**Background**

We supply robot arms, each with its own control cabinet, to builders of machine-tending cells. They ask for a floor-mounted six-axis industrial robot arm that loads castings and turned parts into machine tools, three shifts a day, in coolant mist.

**Goals**

- Carry 16 kg, with its centre of mass up to 100 mm ahead of the tool flange and 50 mm off the flange axis.
- Reach 1,605 mm from the base's turning axis to the wrist centre.
- Turn at 140°/s or more on the three main axes, 300°/s on the next two and 450°/s at the flange.
- Travel at least 300° at the base, 230° at the elbow, ±180° in forearm roll, ±120° in wrist bend and ±360° at the flange.
- Repeat a position within ±0.1 mm.
- Cost no more than €14,000 to make without the cabinet, at 1,500 arms a year.

**Constraints**

- Four M16 floor anchors on a 350 mm square are already in our customers' base plates.
- The tool interface is ISO 9409-1-50-4-M6.
- With the flange facing forward, the last 500 mm of the arm must pass a machine opening 250 mm square.
- The arm may weigh 260 kg at most, so that customers' hoists can place it.
- The cabinet gives 200 V three-phase to the motors and 24 V for auxiliaries. Mean power is 1 kW.
- The arm must hold its pose when power fails, and know its position when power returns.
- One 4 mm air line and eight tool signals must be available at the elbow.
- Protection is to IP54. The main axes need mechanical stops, in line with ISO 10218-1.

**Design reasoning**

**What 16 kg at full stretch asks of each joint**

I place the shoulder 170 mm ahead of the base axis, with 830 mm to the elbow. The forearm runs 600 mm to the wrist centre, 80 mm above the elbow axis. Stretched out, that is 170 + 830 + √(600² + 80²) = 1,605 mm.

The load's centre then lies up to 1.64 m from the shoulder: 16 × 9.81 × 1.64 = 257 N m. The links add about 550 N m by estimated masses, so J2 must hold roughly 810 N m. At the elbow the load alone gives 16 × 9.81 × 0.81 = 127 N m, and about 210 N m with the links. At J4 and J5 it gives 16 × 9.81 × 0.206 = 32 N m, and at J6 8 N m.

**One arm beside the turret, with the elbow drive on the elbow**

A parallel link would let the elbow motor sit at the shoulder. That motor and its reducer weigh 4.6 + 8 = 12.6 kg and cost J2 12.6 × 9.81 × 0.83 = 103 N m. But a parallel link passes through dead centre within 180°, and the brief wants 230°. I keep the drive at the elbow and let J2 carry it.

A single lower arm on the left of the turret leaves the other side free for the shoulder motor. The price is twist. About 59 kg of elbow, forearm, wrist and load hangs some 0.12 m from the arm's middle, which gives 70 N m. The arm is therefore a hollow box, 148 mm wide at the waist and up to 85 mm deep, with 7 mm walls.

**Six drives from four types of motor**

J1 and J2 each have a 2.5 kW motor of the same type, and J4 and J5 each a 0.4 kW one. J3 has 1.2 kW and J6 0.2 kW. Fewer types serve the cost aim.

J2 needs no cable through its centre, so its motor drives a 141:1 cycloidal reducer on the axis. Its 8 N m × 141 at about 84% efficiency gives 950 N m, against 810 needed and 1,078 in the reducer. At 4,000 rpm the joint could turn at 170°/s; I rate it at 165.

Cables do pass through J1, J3 and J4. Their reducers are hollow, and the motors stand beside them with a spur stage. J1 has 83/22 × 36.75 = 139:1 and J3 78/22 × 36.57 = 130:1. J3 gives 400 N m against about 210.

The spur stage comes before the reducer for the sake of repeatability. The J1 mesh has 0.24 mm of play at 83 mm radius. Divided by 36.75, that is 0.13 mm at full reach; after the reducer it would be 4.6 mm. The gears are 16MnCr5, case-hardened and ground, because they run at up to 11 m/s.

The wrist axes use strain-wave units, which are short. J4 gives 55 N m, J5 44 and J6 22.

**A wrist that passes a 250 mm opening**

A motor in line with J5 would be simplest. It is 120 mm long and would start at the right cheek, 78 mm from the middle; with the left side's 91 mm the wrist would be 289 mm wide. I lay the motor across the housing behind the fork instead. Four spur gears in the right cheek bridge the 170 mm to J5. The wrist is then about 214 mm wide over its grease plugs and 114 mm high.

**Iron below the shoulder, aluminium above**

Each kilogram at the elbow costs J2 8 N m and adds to the mean power. A kilogram in the base costs the drives almost nothing. So the pedestal is grey iron and the turret ductile iron. Lower arm, elbow housing, forearm, wrist housing and tilting body are A356, treated to T6.

Pieces with closed rooms are sand cast round cores: pedestal, turret, lower arm, elbow and wrist housing. Forearm, tilting body, caps and wrist covers have rooms that open one way, so they come from gravity dies and need draft. The main milled faces are cast with 2 to 6 mm of stock.

The turret covers are vacuum-formed ABS, 3 mm thick. At 1,500 a year I choose their cheap tools over large injection moulds. They are butted over a steel strap.

**Stops that bend before the castings break**

A 28 mm dog under the turret meets a 20 mm pin in a 25 mm polyurethane sleeve, both at 158 mm radius. They touch at 170.4°, just past the ±170° limit. At J1's peak of 2,200 N m the force is 13.9 kN. With a 30 mm lever the pin sees 13,900 × 30 / 785 = 530 MPa, under the 750 MPa yield of its 42CrMo4.

J2 and J3 have similar pins in steel bushes, which spread the load in the aluminium. Their stress is estimated at 570 and 620 MPa. In an overrun at full speed the pins are meant to bend and be replaced.

**Wires that twist, and one lead that winds**

The harness rises through a 55 mm bore in J1, crosses the shoulder in a flexible conduit and runs up a covered channel in the lower arm. It enters the elbow through the J3 hub and passes the J4 spindle. At J4 it twists 200° over 402 mm, about 500° a metre.

At J5 the hollow trunnion is only 38 mm long, and ±140° there would be 3,700° a metre. The J6 lead therefore lies as a 380 mm coil round a 36 mm drum and winds up instead.

Power and signals enter by two latched connectors at the rear of the foot. A board there makes the encoder supply from 24 V, and four cells keep the position counts. Air and tool signals end in a union and a socket on the elbow.

**Grease in, coolant out**

J1 to J5 run in semi-fluid grease with an inlet and an outlet each, because three-shift duty calls for grease changes. J6 is greased for life. Lip seals close the turning gaps of the grease baths, and O-rings, sealant or gaskets their fixed joints. Each bath is tried with 0.3 bar of air before filling.

**Building it upward**

The order is pedestal, J1 reducer, turret, main motors, lower arm, elbow, forearm and wrist. The screws between forearm and wrist housing lie behind the fork, so a straight driver reaches them through four plugged holes in its root. Clamps are hinged, so the harness is laid in afterwards. Gauge pins in reamed holes set each axis to zero, also after a motor change.

**Check against the brief**

- Payload: the holding torque is met on every axis; the shoulder has the least margin, about 810 of 950 N m. Bearings and structure are to be worked out, then tested under load.
- Reach: met, 1,605 mm.
- Speed: met by ratio and motor speed: 165, 165, 175, 350, 340 and 520°/s, against 140, 300 and 450.
- Travel: met. Base 340° (asked 300°), elbow 265° (230°), roll ±200° (±180°), bend ±140° (±120°), flange ±450° (±360°).
- Repeatability: to be tested, after the reducers' lost motion is added to J1's 0.13 mm.
- Cost: not costed; to be summed against €14,000 before release. Shared motors and formed covers serve it.
- Anchors: met, four on a 350 mm square. Tool flange: 50 mm circle and four M6 met; the recess and pin hole still need their H7, and the rim its h8, in the model.
- Opening: met, 214 × 114 mm of 250 × 250.
- Mass: 220 kg estimated, to be weighed.
- Supply: met, 200 V and 24 V. Mean power: 1 kW estimated, the whole limit; to be worked out for a loading cycle, then measured.
- Holding: met. The J2 brake holds 18 × 141 = 2,540 N m of 810, and every motor has a brake: J3's holds 650 of 210, the wrist's at least 65 of 32.
- Air line and eight signals: met, 4 mm hose and 8-pin socket. Position memory: by four cells, whose backup time must be worked out.
- IP54: to be tested. The turret covers have no gasket and the J3 motor stands in the open, so these motors rely on their own sealing. Their makers must confirm IP54, and the J1 cable tube, open under the covers, needs a seal.
- Stops: present on J1, J2 and J3; conformity to be tested, once J1's overrun energy and the castings' strength are known.
- Three-shift duty: to be tested. The J6 coil is the weak spot, as its bend radius changes much with a few millimetres of length. Its tightest bend and the lives of reducers and bearings must be calculated first.

Two more trade-offs remain. The large seats need H7 and must be gauged one by one. Some deep casting edges must be broken by hand.

design.py (build123d, millimetres) builds the pieces and their assembly, and ends with product, the parts list, where each made piece names the folder of its shop programs. Its other words: bodies: what moves as one, the first standing still; joins: how the copies of a body hold; joints: a tree, each at 0 in the pose drawn; couples: gears, screws, belts and cables; order: each copy with the way it comes from, and how far; show: about six seconds of the product at work; stands: false if it is held, hung or bolted down; mounted: what a wall, door or bench holds; yearly: how many are made in a year; spec: the ratings, loads, sizes and flows of such a product; drives: what moves each axis; tools: tool points with their payload; harnesses: wires and cables with their ends, holds and runs, cut to length; tolerances: datums, sizes and fits that matter, by piece. Part 1 of 5:

FILE: design.py
"""Six-axis industrial robot arm: 16 kg payload, 1,605 mm reach."""

import math
from functools import cache
from typing import NamedTuple

from build123d import *


X, Y, Z = Vector(1, 0, 0), Vector(0, 1, 0), Vector(0, 0, 1)

# ---------------------------------------------------------------- Axes and pose
SHOULDER_OFFSET, SHOULDER_HEIGHT = 170, 670
ARM_LENGTH, ELBOW_OFFSET, FOREARM_LENGTH, FLANGE_OFFSET = 830, 80, 600, 100
TURRET_ANGLE, ARM_LEAN, FOREARM_DIP = 25, 35.5, 1.8

# ---------------------------------------------------------------- Shop standards
DRAFT, STOCK, LEAD_IN = 1.2, 3, 0.6
SLIP, PILOT_PLAY, RUN = 0.04, 0.02, 0.06  # play on the diameter of a turned spigot, of a motor's or reducer's ground pilot in its H7 seat, and of a running fit
JOURNAL, LIP, SEAL_RIM = 0.01, 0.6, 0.3  # interference of a bearing's journal (k5), of a seal's lip and of its rim
END_PLAY = 0.5  # a bearing's outer ring floats in its H7 seat
PITCH = {3: 0.5, 4: 0.7, 5: 0.8, 6: 1, 8: 1.25, 10: 1.5, 12: 1.75}
FINE_PITCH = {12: 1, 16: 1.5}
CLINCH = {4: (5.4, 7.9), 5: (6.4, 8.7)}  # self-clinching nuts: shank, body
CLEARANCE = {3: 3.4, 4: 4.5, 5: 5.5, 6: 6.6, 8: 9, 10: 11, 16: 18}
CAP_HEAD = {3: (5.5, 2.5), 4: (7, 3), 5: (8.5, 4), 6: (10, 5), 8: (13, 6), 10: (16, 8)}  # ISO 4762: head, key
DRILL_POINT = 140
CORD, GROOVE_WIDTH, GROOVE_DEPTH = 2, 3, 1.5  # face O-rings, squeezed by a quarter
GASKET, GASKET_GAP, SPONGE, SPONGE_GAP = 1, 0.8, 1.5, 1  # nitrile and sponge gaskets, as cut and as squeezed
HARD_WASHER = {5: (5.3, 9, 1), 6: (6.4, 12, 1.6), 8: (8.4, 15, 1.6), 10: (10.5, 18, 2)}  # under heads that bear on aluminium: bore, outside, thickness
# Mastering: each axis has a reamed hole in both of its links. At zero a gauge pin slides through both, which sets the axis within 0.02 degrees (J5 0.05).
# At J4 and J6 the holes lie side by side, and take the two pins of a bridge gauge
MAIN_GAUGE, ARM_GAUGE, FLANGE_GAUGE, GAUGE_SEAT = 8, 5, 3, 7  # pins of J1 and J2, of J3 to J5 and of J6; depth of a blind seat
SEAL_CONE = 20  # degrees: a shaft's end leads into its lip seal on a cone whose edge is polished round

# ---------------------------------------------------------------- Pedestal (x toward the connector box)
FOOT_HALF, FOOT_THICK, ANCHOR_PITCH = 205, 25, 350
COLUMN_R, COLUMN_WALL, COLUMN_TOP, DECK_UNDER = 164, 8, 386, 353
BLOCK_X, BLOCK_HALF, BLOCK_TOP = 195, 142, 188
NECK_X, NECK_HALF, NECK_TOP = 222, 110, 238
J1_SEAT, J1_TUBE_SEAT, J1_STOP_R = 382, 370, 158
BOX_X, BOX_HALF, BOX_BOTTOM, BOX_TOP, SHEET = 345, 114, 12, 240, 2
NECK_SEAL, BOX_SEAL = 8, 4  # thickness of the sponge round the neck and along the panel

# ---------------------------------------------------------------- Turret
TABLE_R, TABLE_UNDER, TABLE_TOP, TAIL_X, TAIL_UNDER = 131, 457, 517, 212, 491
UPRIGHT_R, UPRIGHT_LEFT, UPRIGHT_RIGHT = 134, -54, 16
HORN_TOP, HORN_BACK, STOP_NOSE = 688, -56, -76
J1_MOTOR_SEAT, J1_MOTOR_ANGLE, J1_MOTOR_TURN, J1_GEAR_SEAT = 524, 65, -98, 479
BRACKET_SEAT, DOG_SEAT, CLIP_SEAT, EYE_SEAT = 514, 466, 523, 513
CABLE_PORT = (-66, 541)
OUTLET_PAD_END = -84  # the lower arm swings past it onto its forward stop
COVER_SPLIT, COVER_LEFT, COVER_RIGHT, COVER_WALL, COVER_DRAFT = 20, -52, 226, 3, 3
COVER_REAR, COVER_TOP, COVER_BOTTOM, COVER_RIDGE, COVER_SLOPE = 139, 886, 519, -48, 30

# ---------------------------------------------------------------- Lower arm (x along it, z outward from the robot's mid-plane)
ARM_PARTING, ARM_WALL = 116, 7
J2_FACE, J2_HEADS, J3_FACE, J3_HEADS, ARM_PILOT = 92, 118, 116, 148, 3
CHANNEL_HALF, CHANNEL_FLOOR, CLAMP_SEAT, CLAMP_THICK, CABLE_HEIGHT = 24, 122, 160, 3, 141
CLAMP_X, CLAMP_HALF_PITCH, TONGUE = (165, 674), 30, 43
ARM_ROWS = [  # x, half width, half width of the crown, inner face, shoulder, crown
    (0, 122, 90, 86, 124, 126), (60, 116, 80, 86, 124, 127), (110, 103, 62, 86, 126, 138), (160, 88, 42, 88, 132, 159),
    (210, 78, 36, 90, 138, 165), (260, 74, 36, 88, 140, 165), (340, 74, 36, 80, 140, 165), (540, 74, 36, 82, 140, 165),
    (620, 74, 36, 94, 140, 165), (680, 81, 41, 108, 139, 159), (730, 95, 60, 110, 138, 147), (780, 106, 78, 110, 138, 141),
    (ARM_LENGTH, 110, 84, 110, 138, 141)]
CORE_HOLES = (290, 410, 530)  # on the inner face
STOP_BLOCK, STOP_GRIP = (35, 74, 25), 14
J2_BUSH_SEAT, J3_BUSH_SEAT, J3_STOP_BOSS = (166, 52, 90), (731, -71, 103), 44

# ---------------------------------------------------------------- Elbow (origin on J3, x rearward)
NOSE_X, NOSE_R, BARREL_R, DRUM_R, DRUM_FACE = -182, 75, 84, 102, -88
ELBOW_REAR, ELBOW_RIGHT, ELBOW_UNDER, ELBOW_TOP, ELBOW_CAP = 102, 112, 28, 160, 42
J4_FACE, J4_WALL, J4_MOTOR_SEAT, J3_GEAR_SEAT = -174, -104, -92, -46
LUG_R, LUG_ANGLES, LUG_FACE = 136, (153, 220), -100

# ---------------------------------------------------------------- Forearm and wrist (origin on J4 above J3)
NECK_REAR, NECK_FRONT, NECK_R, SPINDLE_FLANGE, BULKHEAD = -184, -290, 54, 14, 12
WRIST_HALF, WRIST_LEFT, WRIST_RIGHT, FORK_HALF, FORK_ROOT, CHEEK_R = 57, -64, 78, 53, -488, 43
CABLE_COVER, GEAR_COVER_LEDGE, GEAR_COVER = 26, 17, 33
BODY_HALF_X, BODY_HALF_Y, BODY_BOTTOM, BODY_TOP, CAP_TOP, J6_MOTOR_SEAT = 49, 50, -42, 40, 97, -28
J5_FACE, GEAR_PLANE, MOTOR_PLATE = 48, 92, 6
FLANGE_THICK, FLANGE_D, FLANGE_RECESS, FLANGE_CIRCLE = 12, 63, 31.5, 50  # ISO 9409-1-50-4-M6


class Gear(NamedTuple):
    module: float
    teeth: int
    width: float

    @property
    def r(self):
        return self.module * self.teeth / 2

    @property
    def tip(self):
        return self.r + self.module

    @property
    def backlash(self):
        return 0.06 * self.module


class Motor(NamedTuple):
    side: float
    pilot: float
    circle: float
    bolt: int
    flange: float
    shaft: float
    reach: float
    key: float
    draw: int  # thread in the shaft's end
    rotor: float
    stator: float  # lengths of stator, brake and encoder
    brake: float
    encoder: float


class Cycloid(NamedTuple):
    output: float  # diameter of the carrier's pilot
    pilot: float
    flange: float
    flange_from: float
    flange_to: float
    width: float
    circle: float
    bolt: int
    hollow: float
    cranks: float  # radius at which the crankshafts stand
    sun: float


class Wave(NamedTuple):
    output: float
    body: float
    flange: float
    start: float
    flange_from: float
    flange_to: float
    length: float
    circle: float
    bolt: int
    bolts: int
    cup: float
    journal: float
    hollow: float


class Ring(NamedTuple):
    bore: float
    outside: float
    width: float


class Pin(NamedTuple):
    """A solid stop pin: pressed so deep into its socket, standing so far out, with a buffer of that diameter and length."""
    d: float
    socket: float
    free: float
    buffer: float = 0
    cushion: float = 0

    @property
    def track(self):
        return self.d + PIN_PRESS, -self.socket, self.free

    @property
    def cuts(self):  # for a puller
        return tapped([(0, 0, self.free)], Z, 6, 8)

    def blank(self, stock=0):
        return Profile(stepped(unground(self.track, stock), lead=1), [(0, -self.socket), (0, self.free)])


class Bush(NamedTuple):
    """A steel bush that spreads a stop pin's load in the casting. Its mouth flares over so many millimetres, which gives the pin room to bend."""
    pin: Pin
    d: float
    mouth: float
    flare: float

    @property
    def length(self):
        return self.pin.socket + self.flare

    @property
    def track(self):
        return self.d + BUSH_PRESS, -self.length, 0

    def seat(self, at):
        return Bore(at, -Z, self.d, self.length, fit=True)

    def blank(self, stock=0):
        bore = stepped((self.pin.d - 2 * stock, -self.length, 0), inside=True)[:2]
        return Profile(stepped(unground(self.track, stock), lead=1), [*bore, (bore[1][0], -self.flare), (self.mouth / 2, 0)])


class Socket(NamedTuple):
    """A heavy-duty connector's housing, by the pitch of its screws."""
    pitch: float

    @property
    def holes(self):
        return [(x * self.pitch / 2, y * 16) for x in (-1, 1) for y in (-1, 1)]

    @property
    def half(self):
        return self.pitch / 2 - 5

    @property
    def insert(self):
        return self.half - 4.5


# Hard stops, of 42CrMo4 quenched and tempered (yield 750 MPa). At their drives' peak torque the pins of J1, J2 and J3 bear 530, 570 and 620 MPa.
# In an overrun at speed they bend, at 45, 45 and 23 kN, take up the arm's energy (J2 600 J of 480, J3 130 J of 80) and are replaced, that of J1 with its block.
STOP_PIN, J3_STOP_PIN, DOG = Pin(20, 36, 38, 25, 20), Pin(14, 22, 25, 24, 14), Pin(28, 42, 33)
J2_STOP_PIN = STOP_PIN._replace(buffer=54)
J2_STOP_BUSH, J3_STOP_BUSH = Bush(J2_STOP_PIN, 40, 32, 8), Bush(J3_STOP_PIN, 26, 22, 10)
PIN_PRESS, BUSH_PRESS = 0.045, 0.055

# Drives, bearings and seals
J1_PINION, J1_WHEEL = Gear(2, 22, 16), Gear(2, 83, 14)
J3_PINION, J3_WHEEL = Gear(1.5, 22, 12), Gear(1.5, 78, 11)
WRIST_GEAR, J4_WHEEL, IDLER = Gear(1, 46, 8.5), Gear(1, 72, 8), Gear(1, 62, 10)
MAIN_MOTOR = Motor(130, 110, 145, 8, 12, 22, 45, 6, 6, 68, 122, 40, 33)
ELBOW_MOTOR = Motor(90, 80, 100, 6, 9, 16, 45, 5, 5, 46, 102, 34, 29)
WRIST_MOTOR = Motor(60, 50, 70, 5, 6, 11, 22, 4, 4, 29, 74, 26, 20)
FLANGE_MOTOR = WRIST_MOTOR._replace(stator=54)
SHAFT_SHOULDER, DRAW_GAP, WASHER = 4, 0.5, 1.5
J1_UNIT = Cycloid(186, 210, 262, 27, 75, 81, 238, 10, 71, 66, 80)
J2_UNIT = Cycloid(168, 196, 244, 16, 38, 72, 222, 10, 36, 50, 34)
J3_UNIT = Cycloid(136, 156, 190, 12, 28, 56, 176, 6, 44, 45, 52)
J4_UNIT = Wave(86, 110, 134, 6, 6, 18, 48, 122, 5, 12, 80, 42, 34)
J5_UNIT = Wave(50, 72, 88, 4, 30, 38, 38, 80, 4, 8, 51, 28, 0)
J6_UNIT = Wave(63, 77, 96, 1, 14, 46, 46, 86, 4, 8, 47, 24, 0)
J1_BEARING, J3_BEARING, J5_BEARING, IDLER_BEARING = Ring(70, 90, 10), Ring(45, 58, 7), Ring(50, 65, 7), Ring(10, 26, 8)
J1_SEAL, J3_SEAL, J4_FRONT_SEAL, J4_REAR_SEAL = Ring(62, 80, 7), Ring(40, 52, 6), Ring(86, 135, 7), Ring(32, 42, 6)
J5_SEAL, J6_SEAL = Ring(J5_UNIT.output, 58, 4), Ring(J6_UNIT.output, 71, 4)


# ================================================================ Modelling aids
def frame(origin, way=Z, across=None):
    """A place whose z points along way."""
    return Plane(origin, across or (Y if abs(way.X) > 0.9 else X - way * way.X), way).location


def polar(r, angle):
    return r * math.cos(math.radians(angle)), r * math.sin(math.radians(angle))


def spigot(d):
    """The pilot of a bought unit, for a seat of that size."""
    return d - PILOT_PLAY


def spaced(count, start=0):
    return [start + 360 * k / count for k in range(count)]


def circle_of(diameter, angles, z=0, at=Location()):
    """Points of a bolt circle about the z of a place."""
    return [(at * Pos(*polar(diameter / 2, a), z)).position for a in angles]


def rect(u0, u1, v0, v1, r=0):
    return [(u0, v0, r), (u1, v0, r), (u1, v1, r), (u0, v1, r)]


def mirrored(corners):
    """A half outline, completed across its u axis."""
    return [*corners, *((u, -v, *r) for u, v, *r in reversed(corners) if v)]


def outline(corners):
    """A flat face through corners (u, v) or (u, v, radius)."""
    points, arcs = [Vector(c[0], c[1]) for c in corners], []
    for k, p in enumerate(points):
        r = corners[k][2] if len(corners[k]) > 2 else 0
        a, b = (points[k - 1] - p).normalized(), (points[(k + 1) % len(points)] - p).normalized()
        half = math.radians(a.get_angle(b)) / 2
        arcs.append((p + a * (r / math.tan(half)), p + (a + b).normalized() * (r / math.sin(half) - r), p + b * (r / math.tan(half))) if r else (p,))
    sides = [Edge.make_three_point_arc(*arc) for arc in arcs if len(arc) > 1]
    sides += [Edge.make_line(a[-1], b[0]) for a, b in zip(arcs, arcs[1:] + arcs[:1]) if (a[-1] - b[0]).length > 1e-6]
    face = Face(Wire(sides))
    return face if face.normal_at().Z > 0 else outline(corners[::-1])


def turned(corners, at=Location()):
    """A body of revolution about z through corners (r, z)."""
    with BuildPart() as part:
        revolve(Plane.XZ * outline(corners), Axis.Z)
    return at * part.part


def tube(bore, outside, z0, z1, at=Location()):
    return turned(rect(bore / 2, outside / 2, z0, z1), at)


def prism(corners, plane, start, end):
    with BuildPart() as part:
        extrude(plane.offset(start) * outline(corners), end - start, plane.z_dir)
    return part.part


def block(x0, x1, y0, y1, z0, z1, r=0):
    return prism(rect(x0, x1, y0, y1, r), Plane.XY, z0, z1)


def top_edges(part):
    return [e for f in part.faces() if f.normal_at().Z > 0.3 for e in f.edges()]


def pad(corners, plane, height, edge=0, draft=DRAFT, slope=None):
    """A drafted boss that rises from a parting plane to either side. slope: a plane that takes a facet off its top."""
    with BuildPart() as part:
        extrude(outline(corners), abs(height), taper=draft)
        if slope:
            split(bisect_by=slope, keep=Keep.BOTTOM)
            fillet([e for e in top_edges(part) if top_edges(part).count(e) > 1][:1], 1.6 * edge + 2)
        if edge:
            fillet([e for e in top_edges(part) if top_edges(part).count(e) == 1], edge)
    return plane.location * (part.part if height > 0 else part.part.mirror(Plane.XY))


def pads(corners, plane, ahead, behind, edge=0):
    return pad(corners, plane, ahead, edge) + pad(corners, plane, -behind, edge)


def boss(d, height, at, edge=2, draft=2):
    """A round drafted boss."""
    return turned([(0, 0), (d / 2, 0), (d / 2 - height * math.tan(math.radians(draft)), height, edge), (0, height)], at)


def hexagon(flats):
    return [polar(flats / math.sqrt(3), a) for a in spaced(6)]


def stepped(*steps, inside=False, lead=LEAD_IN):
    """One side of a turned profile from steps (diameter, from z, to z); every corner that stands proud has a lead-in."""
    side, points = -1 if inside else 1, []
    for k, (d, z0, z1) in enumerate(steps):
        low, high = (not 0 <= j < len(steps) or side * (d - steps[j][0]) > 3 * lead for j in (k - 1, k + 1))
        points += [(d / 2 - side * lead, z0), (d / 2, z0 + lead)] if low else [(d / 2, z0)]
        points += [(d / 2, z1 - lead), (d / 2 - side * lead, z1)] if high else [(d / 2, z1)]
    return points


class Profile(NamedTuple):
    """A turned blank: its outside and its bore, both with z rising."""
    outside: list
    inside: list

    def solid(self):
        return turned(self.outside + self.inside[::-1])


def profile(outside, inside):
    return Profile(stepped(*outside), stepped(*inside, inside=True))


# ================================================================ Machined features: at lies on the finished face, way points out of it
class Hole(NamedTuple):
    at: Vector
    way: Vector
    d: float
    depth: float
    kind: str = "drill"  # or tap, ream
    blind: bool = False
    over: float = 0.5  # how far metal may stand above the mouth
    fine: bool = False

    @property
    def pitch(self):
        return (FINE_PITCH if self.fine else PITCH)[self.d] if self.kind == "tap" else 0

    @property
    def drill(self):
        return self.d - (0.2 if self.kind == "ream" else self.pitch)

    @property
    def drilled(self):
        """Depth of the drill's full diameter."""
        return self.depth + self.blind * (1 if self.kind == "ream" else 3 * self.pitch)

    @property
    def point(self):
        return self.drill / 2 / math.tan(math.radians(DRILL_POINT / 2))

    def solid(self):
        pilot = [(self.drill / 2, -self.depth), (self.drill / 2, -self.drilled)] if self.drilled > self.depth else []
        return turned([(0, self.over), (self.d / 2, self.over), (self.d / 2, -self.depth), *pilot, (0, -self.drilled - self.blind * self.point)], frame(self.at, self.way))


class Bore(NamedTuple):
    """A round seat, pocket or spot face. A fit is finished to H7 and has a lead-in."""
    at: Vector
    way: Vector
    d: float
    depth: float
    core: float = 0  # diameter that is open beforehand
    fit: bool = False
    over: float = 0.5

    def solid(self):
        r = self.d / 2
        mouth = [(r, -LEAD_IN), (r + LEAD_IN + self.over, self.over)] if self.fit else [(r, self.over)]
        return turned([(0, self.over), (0, -self.depth), (r, -self.depth), *mouth], frame(self.at, self.way))


class LineBore(NamedTuple):
    """A through seat that is roughed from its own side, and bored to H7 from the far one, in line with the seat there."""
    at: Vector
    way: Vector
    d: float
    depth: float

    def solid(self):
        return tube(0, self.d, -self.depth, 1, frame(self.at, self.way))


class LeadIn(NamedTuple):
    """The chamfer at the mouth of a seat that is finished from the far side."""
    at: Vector
    way: Vector
    d: float

    def solid(self):
        r = self.d / 2
        return turned([(0, 0.5), (0, -LEAD_IN - 1), (r - 1, -LEAD_IN - 1), (r + LEAD_IN + 0.5, 0.5)], frame(self.at, self.way))


class Flat(NamedTuple):
    """A milled face between two opposite corners. With a corner radius it is a pocket, without one the cutter runs out."""
    at: Vector
    to: Vector
    way: Vector
    over: float
    corner: float = 0

    def solid(self):
        plane = Plane(frame(self.at, self.way))
        far = plane.to_local_coords(Vector(self.to))
        return prism(rect(*sorted((0, far.X)), *sorted((0, far.Y)), self.corner), plane, 0, self.over)


class Groove(NamedTuple):
    """An O-ring's groove in a face."""
    at: Vector
    way: Vector
    d: float

    def solid(self):
        return tube(self.d - GROOVE_WIDTH, self.d + GROOVE_WIDTH, -GROOVE_DEPTH, 0.5, frame(self.at, self.way))

    @property
    def ring(self):
        return frame(self.at, self.way) * Pos(0, 0, CORD / 2 - GROOVE_DEPTH)


def tapped(points, way, d, depth, blind=True, over=0.5):
    return [Hole(p, way, d, depth, "tap", blind, over) for p in points]


def clear(points, way, d, depth):
    return [Hole(p, way, CLEARANCE[d], depth) for p in points]


def counterbores(points, way, d, over):
    return [Bore(p, way, CAP_HEAD[d][0] + (1 if d < 5 else 1.5), 0, over=over) for p in points]


def sunk(points, way, d, depth, over):
    """Clearance holes whose heads bear at the points, with counterbores above."""
    return counterbores(points, way, d, over) + clear(points, way, d, depth)


def gauge_seat(at, way, d):
    return Hole(at, way, d, GAUGE_SEAT, "ream", True)


def grease_ports(plugs):
    """Each plug is seat, way and length of the passage."""
    return [cut for at, way, deep in plugs for cut in (Hole(at, way, 6.75, deep), Hole(at, way, 8, 12, "tap", True))]


class Dowel(NamedTuple):
    """A diamond pin, pressed into a link, that clocks it on a reducer's output face, in which it sinks so deep. The pilot alone centres the link."""
    d: int
    length: int
    sunk: float
    r: float
    angle: float

    def on(self, face=Location(), z=0):
        return circle_of(2 * self.r, [self.angle], z, face)[0]

    def hole(self, face, way):
        return Hole(self.on(face), way, self.d, self.length - self.sunk + 0.5, "ream", True)

    @property
    def room(self):
        return tube(0, self.d, 0, self.sunk, Pos(self.on()))

    @property
    def place(self):
        return Rot(0, 0, self.angle) * Pos(self.r, 0, self.sunk - self.length)


def machine(cuts):
    """Cuts the features, one side of the piece at a time."""
    for way in dict.fromkeys(tuple(cut.way) for cut in cuts):
        add([cut.solid() for cut in cuts if tuple(cut.way) == way], mode=Mode.SUBTRACT)


def remove(*solids):
    for solid in solids:
        add(solid, mode=Mode.SUBTRACT)


def blend(solid, radius=6):
    """Adds a boss or rib with a fillet round its root."""
    add(solid)
    fillet(edges(Select.NEW), radius)


def shifted(points, by):
    return [Vector(p) + by for p in points]


# ================================================================ Places of links and drives
J2_AT = Vector(-SHOULDER_OFFSET, 0, SHOULDER_HEIGHT)
BASE = Rot(0, 0, -TURRET_ANGLE)
TURRET = Location()
ARM = frame(J2_AT, -Y, Z.rotate(Axis.Y, -ARM_LEAN))
ARM_TOP = Pos(ARM_LENGTH, 0, 0)
ELBOW = Pos((ARM * ARM_TOP).position) * Rot(0, -FOREARM_DIP, 0)
FORE = ELBOW * Pos(0, 0, ELBOW_OFFSET)
WRIST = Pos((FORE * Pos(-FOREARM_LENGTH, 0, 0)).position)

# Each of these stands in the frame of its own link. A reducer's z runs from its output face to its input, a motor's along its shaft.
J2_AXIS, J3_AXIS = frame(J2_AT, Y), frame((0, 0, 0), Y)
J4_AXIS, J5_AXIS = frame((0, 0, ELBOW_OFFSET), X), frame((-FOREARM_LENGTH, 0, 0), Y)
ROLL_AXIS, BEND_AXIS = frame((0, 0, 0), X), frame((0, 0, 0), Y)
J1_REDUCER = Pos(0, 0, J1_SEAT)
J2_REDUCER, J3_REDUCER = J2_AXIS * Pos(0, 0, -J2_FACE), J3_AXIS * Pos(0, 0, -J3_FACE)
J2_CARRIER, J3_CARRIER = frame((0, 0, J2_FACE), -Z), frame((ARM_LENGTH, 0, J3_FACE), -Z)
J4_REDUCER, J5_REDUCER = J4_AXIS * Pos(0, 0, J4_FACE), J5_AXIS * Pos(0, 0, J5_FACE)
J6_REDUCER = Pos(0, 0, FLANGE_THICK - FLANGE_OFFSET)
IDLER_X = [-FOREARM_LENGTH + WRIST_GEAR.r + IDLER.r * k for k in (1, 3)]
J1_MOTOR = frame((*polar(J1_PINION.r + J1_WHEEL.r, J1_MOTOR_ANGLE), J1_MOTOR_SEAT), -Z, X.rotate(Axis.Z, J1_MOTOR_TURN))
J2_MOTOR = frame(J2_AT + Y * UPRIGHT_RIGHT, -Y, X)
J3_MOTOR = frame((0, 0, -J3_PINION.r - J3_WHEEL.r), -Y, X)
J4_MOTOR = frame((J4_MOTOR_SEAT, WRIST_GEAR.r + J4_WHEEL.r, ELBOW_OFFSET), -X, Z)
J5_MOTOR = frame((IDLER_X[1] + IDLER.r + WRIST_GEAR.r, WRIST_RIGHT, 0), Y, X)
J6_MOTOR = frame((0, 0, J6_MOTOR_SEAT), -Z, X)


def on(axis, z):
    """The point so far along an axis."""
    return (axis * Pos(0, 0, z)).position


def motor_bolts(motor, at=Location(), z=0):
    return circle_of(motor.circle, spaced(4, 45), z, at)


# Bolt circles: diameter and angles
J1_CARRIER_BOLTS = (140, [post + a for post in spaced(3, 60) for a in (-17, 0, 17)])
J1_CASE_BOLTS = (J1_UNIT.circle, [0, 22, 104, 119, 134, 149, 164, 218, 234, 250, 270, 310, 328, 344])  # clear of motor seat, upright and horn
J2_CASE_BOLTS, J3_CASE_BOLTS = (J2_UNIT.circle, [42.5 + 25 * k for k in range(12)]), (J3_UNIT.circle, spaced(16, 11.25))
J2_ARM_BOLTS = (140, [side * a for side in (1, -1) for a in (32, 47.5, 63, 78.5, 94, 122, 160)])
J3_ARM_BOLTS, J3_TUBE_BOLTS = (116, spaced(8, 22.5)), (66, spaced(4, 45))
J1_TUBE_BOLTS, J1_WHEEL_BOLTS, J3_WHEEL_BOLTS, J4_WHEEL_BOLTS = (80, spaced(4)), (94, spaced(6)), (64, spaced(6)), (49, spaced(4))
J4_OUTPUT_BOLTS, J5_OUTPUT_BOLTS, TRUNNION_BOLTS = (66, spaced(8, 22.5)), (26, spaced(8)), (43, spaced(6, 30))
FLANGE_BOLTS = (FLANGE_CIRCLE, spaced(8, 22.5))
J1_DOWEL, J2_DOWEL, J3_DOWEL = Dowel(10, 22, 10, 70, 20), Dowel(10, 22, 10, 70, 0), Dowel(10, 22, 10, 58, 90)
J4_DOWEL, J5_DOWEL, J6_DOWEL = Dowel(6, 14, 7, 33, 0), Dowel(6, 14, 7, 19, 22.5), Dowel(4, 10, 5, 25, 180)


def wave_bolts(unit):
    return unit.circle, spaced(unit.bolts, 180 / unit.bolts)


# ================================================================ Pedestal: grey iron, parted on x = 0
FOOT_FACE = FOOT_THICK - 6
ANCHORS = [(x * ANCHOR_PITCH / 2, y * ANCHOR_PITCH / 2, FOOT_FACE) for x in (-1, 1) for y in (-1, 1)]  # for M16
JACK_HOLES = [(x * 110, y * 185, 0) for x in (-1, 1) for y in (-1, 1)]
FOOT_PIN_HOLES = [(172, y * 152, 0) for y in (-1, 1)]
STOP_SCREWS = [(-J1_STOP_R, y, COLUMN_TOP) for y in (-25, 25)]
BRACKET_SCREW_Y, BRACKET_MIDDLE, BRACKET_PITCH = 128, 102, 66
BRACKET_SCREWS = [(BLOCK_X, y * BRACKET_SCREW_Y, BRACKET_MIDDLE + k * BRACKET_PITCH) for y in (-1, 1) for k in (-1, 0, 1)]
PANEL_SCREWS = [(NECK_X, y, 28) for y in (-90, -66, 28)]
PEDESTAL_EARTH = (NECK_X, -91, 219)  # on the bare face of the neck
GUARD_HOLES = [(165, y * 123, BLOCK_TOP - 5) for y in (-1, 1)]  # for a guard over the leads; the robot is lifted by its turret
J1_GAUGE = (126, 82)  # under the hood
J1_DECK_GROOVE, J1_TUBE_GROOVE = Groove((0, 0, J1_SEAT), Z, 167), Groove((0, 0, J1_TUBE_SEAT), Z, 67)
PEDESTAL_CUTS = [
    Flat((-210, -210, 0), (210, 210, 0), -Z, 6.2),
    Flat((-180, -170, COLUMN_TOP), (170, 170, COLUMN_TOP), Z, 7),
    Bore((0, 0, COLUMN_TOP), Z, J1_UNIT.output, COLUMN_TOP - J1_SEAT, 50, True),
    Bore((0, 0, J1_SEAT), Z, 96, J1_SEAT - J1_TUBE_SEAT, 50, True),
    Bore((0, 0, J1_TUBE_SEAT), Z, 60, J1_TUBE_SEAT - DECK_UNDER + 1, 50),
    J1_DECK_GROOVE, J1_TUBE_GROOVE,
    *(Bore(p, Z, 34, 0, over=STOCK) for p in ANCHORS), *clear(shifted(ANCHORS, Z * -FOOT_FACE), -Z, 16, FOOT_THICK),
    *tapped(JACK_HOLES, -Z, 12, FOOT_THICK, blind=False),
    *tapped(circle_of(*J1_CARRIER_BOLTS, J1_SEAT), Z, 10, 18),
    *tapped(circle_of(*J1_TUBE_BOLTS, J1_TUBE_SEAT), Z, 5, 9),
    *tapped(circle_of(296, spaced(9)[:4] + spaced(9)[6:], COLUMN_TOP), Z, 12, 18),  # places for adjustable stops
    *tapped(STOP_SCREWS, Z, 10, 18), Bore((-J1_STOP_R, 0, COLUMN_TOP), Z, STOP_PIN.d, STOP_PIN.socket - STOP_BLOCK[2], fit=True),
    J1_DOWEL.hole(J1_REDUCER, Z), gauge_seat((*J1_GAUGE, COLUMN_TOP), Z, MAIN_GAUGE), *(Hole(p, -Z, 8, FOOT_THICK) for p in FOOT_PIN_HOLES),
    *(Bore(p, Z, 22, 0, over=4) for p in GUARD_HOLES), *tapped(GUARD_HOLES, Z, 12, 18),
    Flat((NECK_X, -112, 0), (NECK_X, 112, NECK_TOP + 2), X, 4, 9),
    *(Flat((BLOCK_X, y * 109, 24), (BLOCK_X, y * 150, 200), X, 4, 6) for y in (-1, 1)),
    *tapped(BRACKET_SCREWS, X, 6, 12), *tapped(PANEL_SCREWS, X, 5, 10), *tapped([PEDESTAL_EARTH], X, 5, 12)]


@cache
def pedestal_body():
    def between(z0, z1):
        return pads(rect(-260, 260, z0, z1), Plane.YZ, 240, 240)

    with BuildPart() as part:
        add(prism(mirrored([(0, FOOT_HALF + 3), (186, FOOT_HALF - 1, 12), (FOOT_HALF, 186, 12)]), Plane.XY, -10, 40))
        add(between(-6, FOOT_THICK), mode=Mode.INTERSECT)
        fillet([e for e in part.edges() if e.bounding_box().min.Z > 15 and e.center().X > 1], 4)
        mirror(about=Plane.YZ)
        blend(turned([(0, 5), (COLUMN_R + 14, 5), (COLUMN_R + 14, 19), (COLUMN_R, 26, 12), (COLUMN_R, 400), (0, 400)]))
        blend(pad(rect(-38, 38, 268, 400, 8), Plane.YZ, -176, 6))  # pad under the J1 stop
        blend(pad(rect(-BLOCK_HALF, BLOCK_HALF, 0, BLOCK_TOP, 12), Plane.YZ, BLOCK_X + STOCK, 3))
        blend(pad(rect(-NECK_HALF, NECK_HALF, 4, NECK_TOP, 12), Plane.YZ, NECK_X + STOCK), 4)
        for side in (-1, 1):
            blend(pads([(side * 150, 10), (side * 202, 10), (side * 198, 60, 40), (side * 174, 150, 30), (side * 150, 170)], Plane.YZ, 8, 8, 4))
            blend(pad(rect(*sorted((side * 101, side * 124)), 5, 300), Plane.YZ, -200, 3, slope=Plane((0, 42, 200), z_dir=(0, 0.64, 0.77))))
            add(pads(rect(*sorted((side * (COLUMN_R - 2), side * (COLUMN_R + 1))), 150, 400), Plane.YZ, 2, 2))  # seam of the parting
        add(between(-20, COLUMN_TOP + 6), mode=Mode.INTERSECT)
    return part.part


@cache
def pedestal_core():
    """The room inside, with its prints through foot, deck and neck."""
    r = COLUMN_R - COLUMN_WALL
    with BuildPart() as part:
        add(turned([(0, -60), (r - 10, -60), (r - 10, 22), (r, 40, 10), (r, DECK_UNDER - 12, 15), (r - 20, DECK_UNDER + 2, 8), (r - 24, DECK_UNDER + 17, 6), (104, DECK_UNDER + 17, 6), (90, DECK_UNDER, 6), (26, DECK_UNDER), (26, 450), (0, 450)]))
        add(pads(rect(-260, 260, -50, 440), Plane.YZ, 240, 240), mode=Mode.INTERSECT)
        add(pad([*rect(-100, 100, 38, 228, 16)[:3], (-100, 228, 46)], Plane.YZ, NECK_X + 45))
        add(pad(rect(8 - BLOCK_HALF, BLOCK_HALF - 8, 16, BLOCK_TOP - 30, 12), Plane.YZ, BLOCK_X - 19, 5))
    return part.part


def make_pedestal():
    with BuildPart() as part:
        add(pedestal_body())
        remove(pedestal_core())
        machine(PEDESTAL_CUTS)
    return part.part


# ================================================================ Turret: ductile iron, parted on y = 0
J1_GEAR_ROOM = J1_GEAR_SEAT + J1_WHEEL.width + 2
J1_SEAL_SEAT = BRACKET_SEAT - J1_SEAL.width + 1
J1_CASE_HEADS = TABLE_UNDER + 46
J1_CASE_GROOVE, J2_CASE_GROOVE = Groove((0, 0, TABLE_UNDER), -Z, 219), Groove(on(J2_AXIS, UPRIGHT_LEFT), -Y, 204)
J1_MOTOR_GROOVE, J2_MOTOR_GROOVE = Groove(J1_MOTOR.position, Z, 118), Groove(J2_MOTOR.position, Y, 118)
STRAP_SCREWS = [(COVER_REAR + 16, COVER_SPLIT + y, BRACKET_SEAT) for y in (-41, 41)]
TURRET_BRACKET_SCREWS = [(x, -34, BRACKET_SEAT) for x in (58, 76)]
POST_SEATS = [J2_AT + (x, UPRIGHT_RIGHT, z) for x, z in ((84, 72), (30, -104))]
TAIL_HOLES = [(190, -28), (194, 8), (190, 44)]  # for equipment
# Three eyes DIN 580 M10 lift the robot; with J2 at -30 and J3 at -60 its centre of mass lies on J1, 40 inside their triangle
TAIL_EYES, UPRIGHT_EYE = [(x, y, EYE_SEAT) for x, y in ((150, -70), (164, 92))], (-215, -12, 790)
OUTLET_CLIP_SCREW, PORT_CLIP_SCREW = (CABLE_PORT[0] - 48, -78, CLIP_SEAT), (CABLE_PORT[0] - 20, 40, CLIP_SEAT)
J2_GAUGE_R = 112  # ahead of the axis, between two screws of the reducer
# The seats of the J2 reducer and of its motor are ground in one holding.
J2_BORES = [Bore(on(J2_AXIS, UPRIGHT_LEFT), -Y, J2_UNIT.pilot, 46, 100, True), Bore(on(J2_AXIS, UPRIGHT_LEFT + 46), -Y, MAIN_MOTOR.pilot, 25, 100, True)]
# Grease goes into J1 above the reducer and leaves through its case, under the discs; then inlet and outlet of J2
J1_DRAIN = frame((*polar(J1_UNIT.flange / 2 - 1, 13), 37), X.rotate(Axis.Z, 13), Z)
TURRET_PLUGS = [((-8, 128, 484), Y, 44), *((J2_AT + (0, UPRIGHT_RIGHT, z), Y, 26) for z in (-84, 84))]
TURRET_CUTS = [
    Flat((-135, -135, TABLE_UNDER), (135, 135, TABLE_UNDER), -Z, 7),
    Bore((0, 0, TABLE_UNDER), -Z, J1_UNIT.pilot, 17, 168, True),
    Bore((0, 0, TABLE_UNDER + 17), -Z, 180, J1_GEAR_ROOM - TABLE_UNDER - 17, 60),
    Bore((0, 0, J1_GEAR_ROOM), -Z, J1_BEARING.outside, J1_BEARING.width + END_PLAY, 60, True),
    J1_CASE_GROOVE,
    Bore((J1_STOP_R, 0, DOG_SEAT), -Z, 36, 0, over=4), Bore((J1_STOP_R, 0, DOG_SEAT), -Z, DOG.d, DOG.socket, fit=True),
    Flat((-32, -12, J1_MOTOR_SEAT), (130, 178, J1_MOTOR_SEAT), Z, 7, 10),
    Bore((0, 0, BRACKET_SEAT + 1), Z, 84, 0, 60, over=10),
    Bore((0, 0, BRACKET_SEAT + 1), Z, J1_SEAL.outside, J1_SEAL.width, 60, True),
    Bore((0, 0, J1_SEAL_SEAT), Z, 77, 4, 60),
    Bore(J1_MOTOR.position, Z, MAIN_MOTOR.pilot, 5, fit=True), Bore(on(J1_MOTOR, 5), Z, 56, 52), J1_MOTOR_GROOVE,
    *tapped(motor_bolts(MAIN_MOTOR, J1_MOTOR), Z, 8, 16),
    *clear(circle_of(*J1_CASE_BOLTS, TABLE_UNDER), -Z, 10, J1_CASE_HEADS - TABLE_UNDER),
    *(Bore(p, Z, 22 if p.X < 0 and UPRIGHT_LEFT - 30 < p.Y < UPRIGHT_RIGHT + 30 else 17.5, 0, over=30) for p in circle_of(*J1_CASE_BOLTS, J1_CASE_HEADS)),  # a longer, wider tool beside the upright
    Flat((COVER_REAR - 14, -38, BRACKET_SEAT), (COVER_REAR + 32, 78, BRACKET_SEAT), Z, 4, 6), *tapped(STRAP_SCREWS, Z, 6, 12),
    Flat((44, -44.5, BRACKET_SEAT), (90, -10, BRACKET_SEAT), Z, 4, 5), *tapped(TURRET_BRACKET_SCREWS, Z, 5, 10),
    *tapped([(x, y, TABLE_TOP - 2) for x, y in TAIL_HOLES], Z, 10, 14, over=2.5),
    Bore(OUTLET_CLIP_SCREW, Z, 34, 0, over=5), Bore(PORT_CLIP_SCREW, Z, 28, 0, over=5), *tapped([OUTLET_CLIP_SCREW, PORT_CLIP_SCREW], Z, 5, 11),
    *(Bore(p, Z, 28, 0, over=4) for p in TAIL_EYES), *tapped(TAIL_EYES, Z, 10, EYE_SEAT - TAIL_UNDER, blind=False),
    Bore(UPRIGHT_EYE, Z, 48, 0, over=14), *tapped([UPRIGHT_EYE], Z, 10, 18),
    Bore((*J1_GAUGE, DOG_SEAT), -Z, 16, 0, over=4), Hole((*J1_GAUGE, DOG_SEAT), -Z, MAIN_GAUGE, TABLE_TOP - DOG_SEAT, "ream"),
    Hole(on(J2_AXIS, UPRIGHT_LEFT) - X * J2_GAUGE_R, -Y, MAIN_GAUGE, UPRIGHT_RIGHT + STOCK - UPRIGHT_LEFT, "ream"),
    Bore(on(J2_AXIS, UPRIGHT_LEFT), -Y, 250, 0, 180, over=4),
    *J2_BORES, J2_CASE_GROOVE,
    *tapped(circle_of(*J2_CASE_BOLTS, UPRIGHT_LEFT, J2_AXIS), -Y, 10, 21),
    Bore(J2_MOTOR.position, Y, 240, 0, 100, over=4), LeadIn(J2_MOTOR.position, Y, MAIN_MOTOR.pilot), J2_MOTOR_GROOVE,
    *tapped(motor_bolts(MAIN_MOTOR, J2_MOTOR), Y, 8, 15), *tapped(POST_SEATS, Y, 8, 14),
    *(Bore(at, way, 18, 0, over=14) for at, way, _ in TURRET_PLUGS), *grease_ports(TURRET_PLUGS)]


@cache
def turret_body():
    def between(z0, z1):
        return pads(rect(-320, 320, z0, z1), Plane.XZ, 200, 200)

    x, z, r = J2_AT.X, J2_AT.Z, UPRIGHT_R
    chin = z - r * math.tan(math.radians(22.5))
    upright = [(x + r - 26, 462), (x + r - 26, z + r, r - 28), (x - r, z + r, r), (x - r, chin, r), (-214, chin - 90, 20), (-214, 492, 6), (-192, 462, 6)]
    with BuildPart() as horn:
        add(pad([(-41, 500), (58, 500), (20, HORN_TOP, 8), (-39, HORN_TOP, 8)], Plane.XZ, 120))
        add(prism([(HORN_BACK, 490), (HORN_BACK, 700), (-75, 700), (-83, 562, 60), (-112, 510), (-112, 490)], Plane.YZ, -60, 80), mode=Mode.INTERSECT)
        remove(pad([(-32, TABLE_TOP - 2, 8), (38, TABLE_TOP - 2, 8), (18, 626, 8), (-25, 626, 8)], Plane.XZ.offset(120), -55, draft=2))
    with BuildPart() as part:
        add(prism([(20, -118), (158, -86, 30), (TAIL_X - 2, -34, 16), (TAIL_X, 0), (TAIL_X - 2, 50, 16), (168, 112, 30), (20, 112)], Plane.XY, 480, 530))
        add(between(TAIL_UNDER, 600), mode=Mode.INTERSECT)
        blend(tube(0, 2 * TABLE_R, 440, 530))
        add(between(TABLE_UNDER - 6, TABLE_TOP), mode=Mode.INTERSECT)
        blend(pads(upright, Plane.XZ, STOCK - UPRIGHT_LEFT, UPRIGHT_RIGHT + STOCK, 4))
        blend(horn.part, 4)
        blend(pad(rect(-145, -80, 464, 514, 6), Plane.XZ, -STOP_NOSE, 4))  # nose that stops J2 forward
        add(pad(rect(-127, -101, 468, CLIP_SEAT + 4, 5), Plane.XZ, -OUTLET_PAD_END, 3))
        add(pad(rect(-95, -77, 505, CLIP_SEAT + 3, 4), Plane.XZ, -50, 2))
        add(pad(rect(-135, -100, 464, 514, 5), Plane.XZ, -48, 3))
        blend(pads(rect(120, J1_STOP_R + 24, DOG_SEAT - STOCK, 500, 4), Plane.XZ, 27, 27, 3))
        add(pad(rect(90, J1_GAUGE[0] + 14, DOG_SEAT - STOCK + 1, 498, 5), Plane.XZ, -J1_GAUGE[1] - 13, 2))  # guides the gauge pin
        add(pad(rect(-28, 117, TAIL_UNDER + 2, J1_MOTOR_SEAT + 6, 5), Plane.XZ, -165))  # J1 motor pad
        add(pad(rect(6, 82, TABLE_UNDER + 1, 505, 6), Plane.XZ, -134))
        for way, height in ((-Y, 90), (Y, 20)):
            remove(turned([(0, 0), (20, 0), (20 + height / 40, height), (0, height)], frame((CABLE_PORT[0], 0, CABLE_PORT[1]), way)))
        remove(turned([(0, -60), (95, -60), (93, -11, 4), (52, -11), (51, 0), (52, 20), (0, 20)], J2_AXIS))
    return part.part


@cache
def turret_core():
    """The J1 gear room and the cable way, with prints above and below."""
    with BuildPart() as part:
        add(turned([(0, 400), (86, 400), (86, J1_GEAR_ROOM - STOCK, 5), (31, J1_GEAR_ROOM - STOCK), (31, 570), (0, 570)]))
        add(pads(rect(-120, 120, 410, 560), Plane.XZ, 100, 100), mode=Mode.INTERSECT)
    return part.part


def turret_pocket():
    """Lightens the foot of the upright"""
    return pad(rect(-202, -138, 476, 550, 16), Plane.XZ.offset(-60), 100, 6, 2)


def make_turret():
    with BuildPart() as part:
        add(turret_body())
        remove(turret_core(), turret_pocket())
        machine(TURRET_CUTS)
    return part.part


# ================================================================ Turret covers: vacuum-formed ABS, butted over a steel strap
def roof(x):
    return x, COVER_TOP - (COVER_RIDGE - x) * math.tan(math.radians(COVER_SLOPE))


COVER_PLANE = Plane.XZ.offset(-COVER_SPLIT)
COVER_BACK = [(COVER_REAR, COVER_BOTTOM - 70, 20), (COVER_REAR, COVER_TOP, 52), (COVER_RIDGE, COVER_TOP, 50)]
HOOD_OUTLINE = [*COVER_BACK, (*roof(-256), 50), (-256, 596, 50), (-150, COVER_BOTTOM - 70, 50)]
SIDE_COVER_OUTLINE = [*COVER_BACK, (*roof(-176), 16), (-90, 790, 90), (-32, 706, 90), (-32, COVER_BOTTOM - 70, 20)]
COVER_SCREW_OFFSET = 42
COVER_SCREW_SPOTS = [((COVER_REAR, 610), 0), ((COVER_REAR, 764), 0), ((26, COVER_TOP), 90), (roof(-104), 90 + COVER_SLOPE)]


def cover_screws(side):
    """Seat and direction of the screws of the cover on that side of the seam."""
    lean, seats = math.radians(COVER_DRAFT), []
    for (x, z), angle in COVER_SCREW_SPOTS:
        out = X.rotate(Axis.Y, -angle)
        seats.append((Vector(x, COVER_SPLIT + side * COVER_SCREW_OFFSET, z) - out * COVER_SCREW_OFFSET * math.tan(lean), out))
    return seats


def inset(corners, by):
    """An anticlockwise outline, moved inward."""
    points, moved = [Vector(c[0], c[1]) for c in corners], []
    for k, p in enumerate(points):
        a, b = (p - points[k - 1]).normalized(), (points[(k + 1) % len(points)] - p).normalized()
        q = p + Z.cross(a + b) * (by / (1 + a.dot(b)))
        moved.append((q.X, q.Y, max(corners[k][2] - math.copysign(1, a.cross(b).Z) * by, 3)))
    return moved


@cache
def hood_form(wall=0):
    corners = inset([(*c[:2], max(c[2], 50)) for c in HOOD_OUTLINE], wall)
    return pad(corners, COVER_PLANE, COVER_SPLIT - COVER_RIGHT + wall, 20 - wall, COVER_DRAFT, Plane((0, COVER_TOP, 122), z_dir=(0, 1, 1)).offset(-wall))


@cache
def side_cover_form(wall=0):
    depth = COVER_SPLIT - COVER_LEFT
    return pad(inset(SIDE_COVER_OUTLINE, wall), COVER_PLANE, depth - wall, 9 - wall, COVER_DRAFT, SIDE_SLOPE.offset(-wall))


HOOD_POST_SCREWS = [(Vector(p.X, COVER_RIGHT, p.Z), Y) for p in POST_SEATS]
COVER_HOLE = 7.5
HOOD_CUTS = [Hole(at, way, COVER_HOLE, COVER_WALL + 1) for at, way in cover_screws(1) + HOOD_POST_SCREWS]
SIDE_SLOPE = Plane((-22, 0, COVER_SPLIT - COVER_LEFT), z_dir=(-0.12, 0, 1))
SIDE_PLUG, KEY_HOLE = COVER_PLANE.location * frame(SIDE_SLOPE.origin, SIDE_SLOPE.z_dir) * Pos(-72, 818), 10
SIDE_COVER_CUTS = [*(Hole(at, way, COVER_HOLE, COVER_WALL + 1) for at, way in cover_screws(-1)), Hole(SIDE_PLUG.position, Plane(SIDE_PLUG).z_dir, KEY_HOLE, COVER_WALL + 1)]
SIDE_COVER_NOTCH = Flat((50, COVER_LEFT + COVER_WALL + 1, COVER_BOTTOM - 12), (90, COVER_LEFT + COVER_WALL + 1, COVER_BOTTOM + 20), -Y, COVER_WALL + 2, 9)


def formed_cover(form, cuts):
    with BuildPart() as part:
        add(form())
        remove(form(COVER_WALL), block(-300, 300, -100, 300, 400, COVER_BOTTOM), block(-300, 300, COVER_SPLIT - 0.5, COVER_SPLIT + 0.5, 400, 900))
        machine(cuts)
    return part.part


def make_turret_hood():
    return formed_cover(hood_form, HOOD_CUTS)


def make_turret_side_cover():
    return formed_cover(side_cover_form, [*SIDE_COVER_CUTS, SIDE_COVER_NOTCH])


# ================================================================ Lower arm: hollow aluminium casting
CLAMP_SCREWS = [(x, y * CLAMP_HALF_PITCH, CLAMP_SEAT) for x in CLAMP_X for y in (-1, 1)]
ARM_EARTH = (186, 13, CHANNEL_FLOOR - 0.5)
CHANNEL_CLIP_SCREWS = [(x, -12, CHANNEL_FLOOR) for x in (280, 580)]

J3_GAUGE_R = 89  # behind the axis, between two screws of the reducer
J3_HUB_GROOVES = [Groove((ARM_LENGTH, 0, J3_FACE), -Z, 52), Groove((ARM_LENGTH, 0, J3_HEADS), Z, 52)]
ARM_CUTS = [
    Bore((0, 0, J2_FACE - ARM_PILOT), -Z, 256, 0, over=4), Bore((0, 0, J2_FACE - ARM_PILOT), -Z, J2_UNIT.output, ARM_PILOT, fit=True),
    Bore((ARM_LENGTH, 0, J3_FACE - ARM_PILOT), -Z, J3_UNIT.flange + 4, 0, over=4), Bore((ARM_LENGTH, 0, J3_FACE - ARM_PILOT), -Z, J3_UNIT.output, ARM_PILOT, fit=True),
    Bore(J2_BUSH_SEAT, -Z, J2_STOP_BUSH.d + 4, 0, over=3), J2_STOP_BUSH.seat(J2_BUSH_SEAT),
    Bore(J3_BUSH_SEAT, -Z, J3_STOP_BOSS, 0, over=3), J3_STOP_BUSH.seat(J3_BUSH_SEAT),
    J2_DOWEL.hole(J2_CARRIER, -Z), J3_DOWEL.hole(J3_CARRIER, -Z),
    gauge_seat((0, J2_GAUGE_R, J2_FACE - ARM_PILOT), -Z, MAIN_GAUGE), gauge_seat((ARM_LENGTH, -J3_GAUGE_R, J3_FACE - ARM_PILOT), -Z, ARM_GAUGE),
    *J3_HUB_GROOVES, Bore(ARM_EARTH, Z, 14, 0, over=2), *tapped([ARM_EARTH], Z, 5, 12), *tapped(CHANNEL_CLIP_SCREWS, Z, 5, ARM_WALL, blind=False),
    Bore((0, 0, J2_HEADS), Z, 164, 0, over=15), Bore((0, 0, J2_HEADS), Z, 94, 12), *clear(circle_of(*J2_ARM_BOLTS, J2_HEADS), Z, 10, J2_HEADS - J2_FACE),
    Bore((ARM_LENGTH, 0, J3_HEADS), Z, 170, 0, over=4), *clear(circle_of(*J3_ARM_BOLTS, J3_HEADS, ARM_TOP), Z, 10, J3_HEADS - J3_FACE),
    Bore((ARM_LENGTH, 0, J3_FACE), -Z, J3_SEAL.bore, J3_HEADS - J3_FACE + 1, fit=True), LeadIn((ARM_LENGTH, 0, J3_HEADS), Z, J3_SEAL.bore),
    *tapped(circle_of(*J3_TUBE_BOLTS, J3_HEADS, ARM_TOP), Z, 6, 14),
    *tapped(circle_of(136, spaced(3, 0), J3_HEADS, ARM_TOP), Z, 6, 12),  # for a puller
    *(Flat((x - 22, -50, CLAMP_SEAT), (x + 22, 50, CLAMP_SEAT), Z, 6.5, 11) for x in CLAMP_X), *tapped(CLAMP_SCREWS, Z, 6, 15)]


def arm_row(x):
    """The arm's sizes at x, on curves that pass through its rows and never overshoot them."""
    def rate(k, i):
        if k in (0, len(ARM_ROWS) - 1):
            return 0
        p, q = ((b[i] - a[i]) / (b[0] - a[0]) for a, b in (ARM_ROWS[k - 1:k + 1], ARM_ROWS[k:k + 2]))
        return 2 * p * q / (p + q) if p * q > 0 else 0

    k = max(k for k, row in enumerate(ARM_ROWS[:-1]) if row[0] <= x)
    a, b = ARM_ROWS[k:k + 2]
    h = b[0] - a[0]
    t = (x - a[0]) / h
    return [(1 - t) ** 2 * ((1 + 2 * t) * a[i] + t * h * rate(k, i)) + t * t * ((3 - 2 * t) * b[i] + (t - 1) * h * rate(k + 1, i)) for i in range(1, 6)]


def soft_wire(points, blends):
    """A closed wire through points, each corner blended over so many millimetres."""
    ends = []
    for k, (p, blend) in enumerate(zip(points, blends)):
        ends.append([p + (q - p).normalized() * min(blend, (0.48 if b else 0.85) * (q - p).length)
                     for q, b in ((points[j % len(points)], blends[j % len(points)]) for j in (k - 1, k + 1))])
    edges = []
    for k, p in enumerate(points):
        if blends[k]:
            edges.append(Edge.make_bezier(ends[k][0], p, ends[k][1]))
        edges.append(Edge.make_line(ends[k][1], ends[(k + 1) % len(points)][0]))
    return Wire(edges)


def arm_section(x, wall=0):
    half, crown, inner, shoulder, top = arm_row(x)
    side = [(half - wall - 0.03 * (ARM_PARTING - inner), inner + wall, 12 - wall), (half - wall, ARM_PARTING, 0),
            (half - wall - 0.03 * (shoulder - ARM_PARTING), shoulder - wall / 2, 9), (crown - wall / 3, top - wall, 6)]
    corners = side + [(-y, z, blend) for y, z, blend in reversed(side)]
    return soft_wire([Vector(x, y, z) for y, z, _ in corners], [c[2] for c in corners])


@cache
def arm_body():
    with BuildPart() as part:
        add(Solid.make_loft([arm_section(ARM_LENGTH * k / 24) for k in range(25)]))
        for x, sweep in ((0, 180), (ARM_LENGTH, -180)):
            half = Face(arm_section(x)).split(Plane.ZX)
            add(Solid.revolve(half, 180, Axis((x, 0, 0), Z * sweep)))
        add(turned([(0, 118), (96, 118), (91, 132, 4), (0, 132)]))  # rim round the shoulder bolts
        add(turned([(0, 130), (90, 130), (83, J3_HEADS + 2, 6), (0, J3_HEADS + 2)], ARM_TOP))
        for x in CLAMP_X:
            add(pad(rect(x - 20, x + 20, -43, 43, 6), Plane.XY.offset(120), CLAMP_SEAT + STOCK - 120, 1))
        add(pads([(765, 90), (815, 90), (800, 128, 6), (784, 122, 6)], Plane.XY.offset(ARM_PARTING), 16, 2))  # tab beside the elbow hub
        add(boss(J3_STOP_BOSS, ARM_PARTING - J3_BUSH_SEAT[2] + 2, frame((*J3_BUSH_SEAT[:2], ARM_PARTING), -Z), 1.5))
        remove(turned([(0, J2_HEADS + STOCK), (79, J2_HEADS + STOCK, 3), (80, 140), (0, 140)]))
        channel = prism(mirrored([(CHANNEL_FLOOR - 4, CHANNEL_HALF - 2), (180, CHANNEL_HALF + 0.5)]), Plane((0, 0, 0), Z, X), 70, 800)
        remove(channel & prism([(60, CHANNEL_FLOOR), (695, CHANNEL_FLOOR, 60), (800, 166), (800, 190), (60, 190)], Plane.XZ, -40, 40))
    return part.part


@cache
def arm_core():
    """The room inside the beam, with three prints through the inner face."""
    with BuildPart() as part:
        add(Solid.make_loft([arm_section(x, ARM_WALL) for x in range(200, 621, 35)]))
        remove(prism(rect(-CHANNEL_HALF - 6, CHANNEL_HALF + 6, CHANNEL_FLOOR - ARM_WALL, 200, 6), Plane.YZ, 150, 700))
        for x in CORE_HOLES:
            add(boss(54, 62, frame((x, 0, 110), -Z), 0))
    return part.part


def make_lower_arm():
    with BuildPart() as part:
        add(arm_body())
        remove(arm_core())
        machine(ARM_CUTS)
    return part.part


# ================================================================ Elbow housing: aluminium, parted on y = 0
J3_GEAR_ROOM = J3_GEAR_SEAT + J3_WHEEL.width + 2
J3_BEARING_FLOOR = J3_GEAR_ROOM + J3_BEARING.width + END_PLAY
J3_SEAL_SEAT, ELBOW_PAD, ELBOW_FLOOR = -18, ELBOW_OFFSET + 98, ELBOW_UNDER + 9
J3_CASE_GROOVE, J3_MOTOR_GROOVE = Groove(on(J3_AXIS, DRUM_FACE), -Y, 163), Groove(J3_MOTOR.position, Y, 86)
J4_CASE_SEAT = J4_FACE + J4_UNIT.flange_to
J4_GEAR_BORE = 78  # the holes of the motor's two inner screws end beside it
J4_PINION_ROOM = 28  # its depth from the motor's seat; a web stands between its floor and the reducer's seat
ELBOW_CAP_SCREWS = [(ELBOW_REAR, y, z) for y in (14, 99) for z in (40, 148)]
ELBOW_BRACKET_SCREWS = [(x, 25, ELBOW_UNDER + 2) for x in (15, 33)]
ELBOW_INLET, GLAND_SEAT = Vector(66, ELBOW_RIGHT - 2, 118), 44  # the conduit from J3 enters the side of the motor room
ELBOW_OUTLET, ELBOW_OUTLET_D = Vector(58, 64, ELBOW_UNDER), 44  # the two cables of the J3 motor leave through its floor
J4_GAUGE = (-146, 78, ELBOW_OFFSET)
ELBOW_CLIP_SCREW = (-36, 90, ELBOW_UNDER - 12)
ELBOW_PORTS, PORT_THREADS = [(x, ELBOW_RIGHT - 2, 66) for x in (82, 50)], (16, 12)  # tool signals and air
J4_PLUGS = [((-108, ELBOW_RIGHT - 2, ELBOW_OFFSET), Y, 28), ((-114, 20, ELBOW_TOP - 3), Z, 47)]
ELBOW_PLUGS = [((x, 0, -12), Y, 35) for x in (-52, 52)] + J4_PLUGS
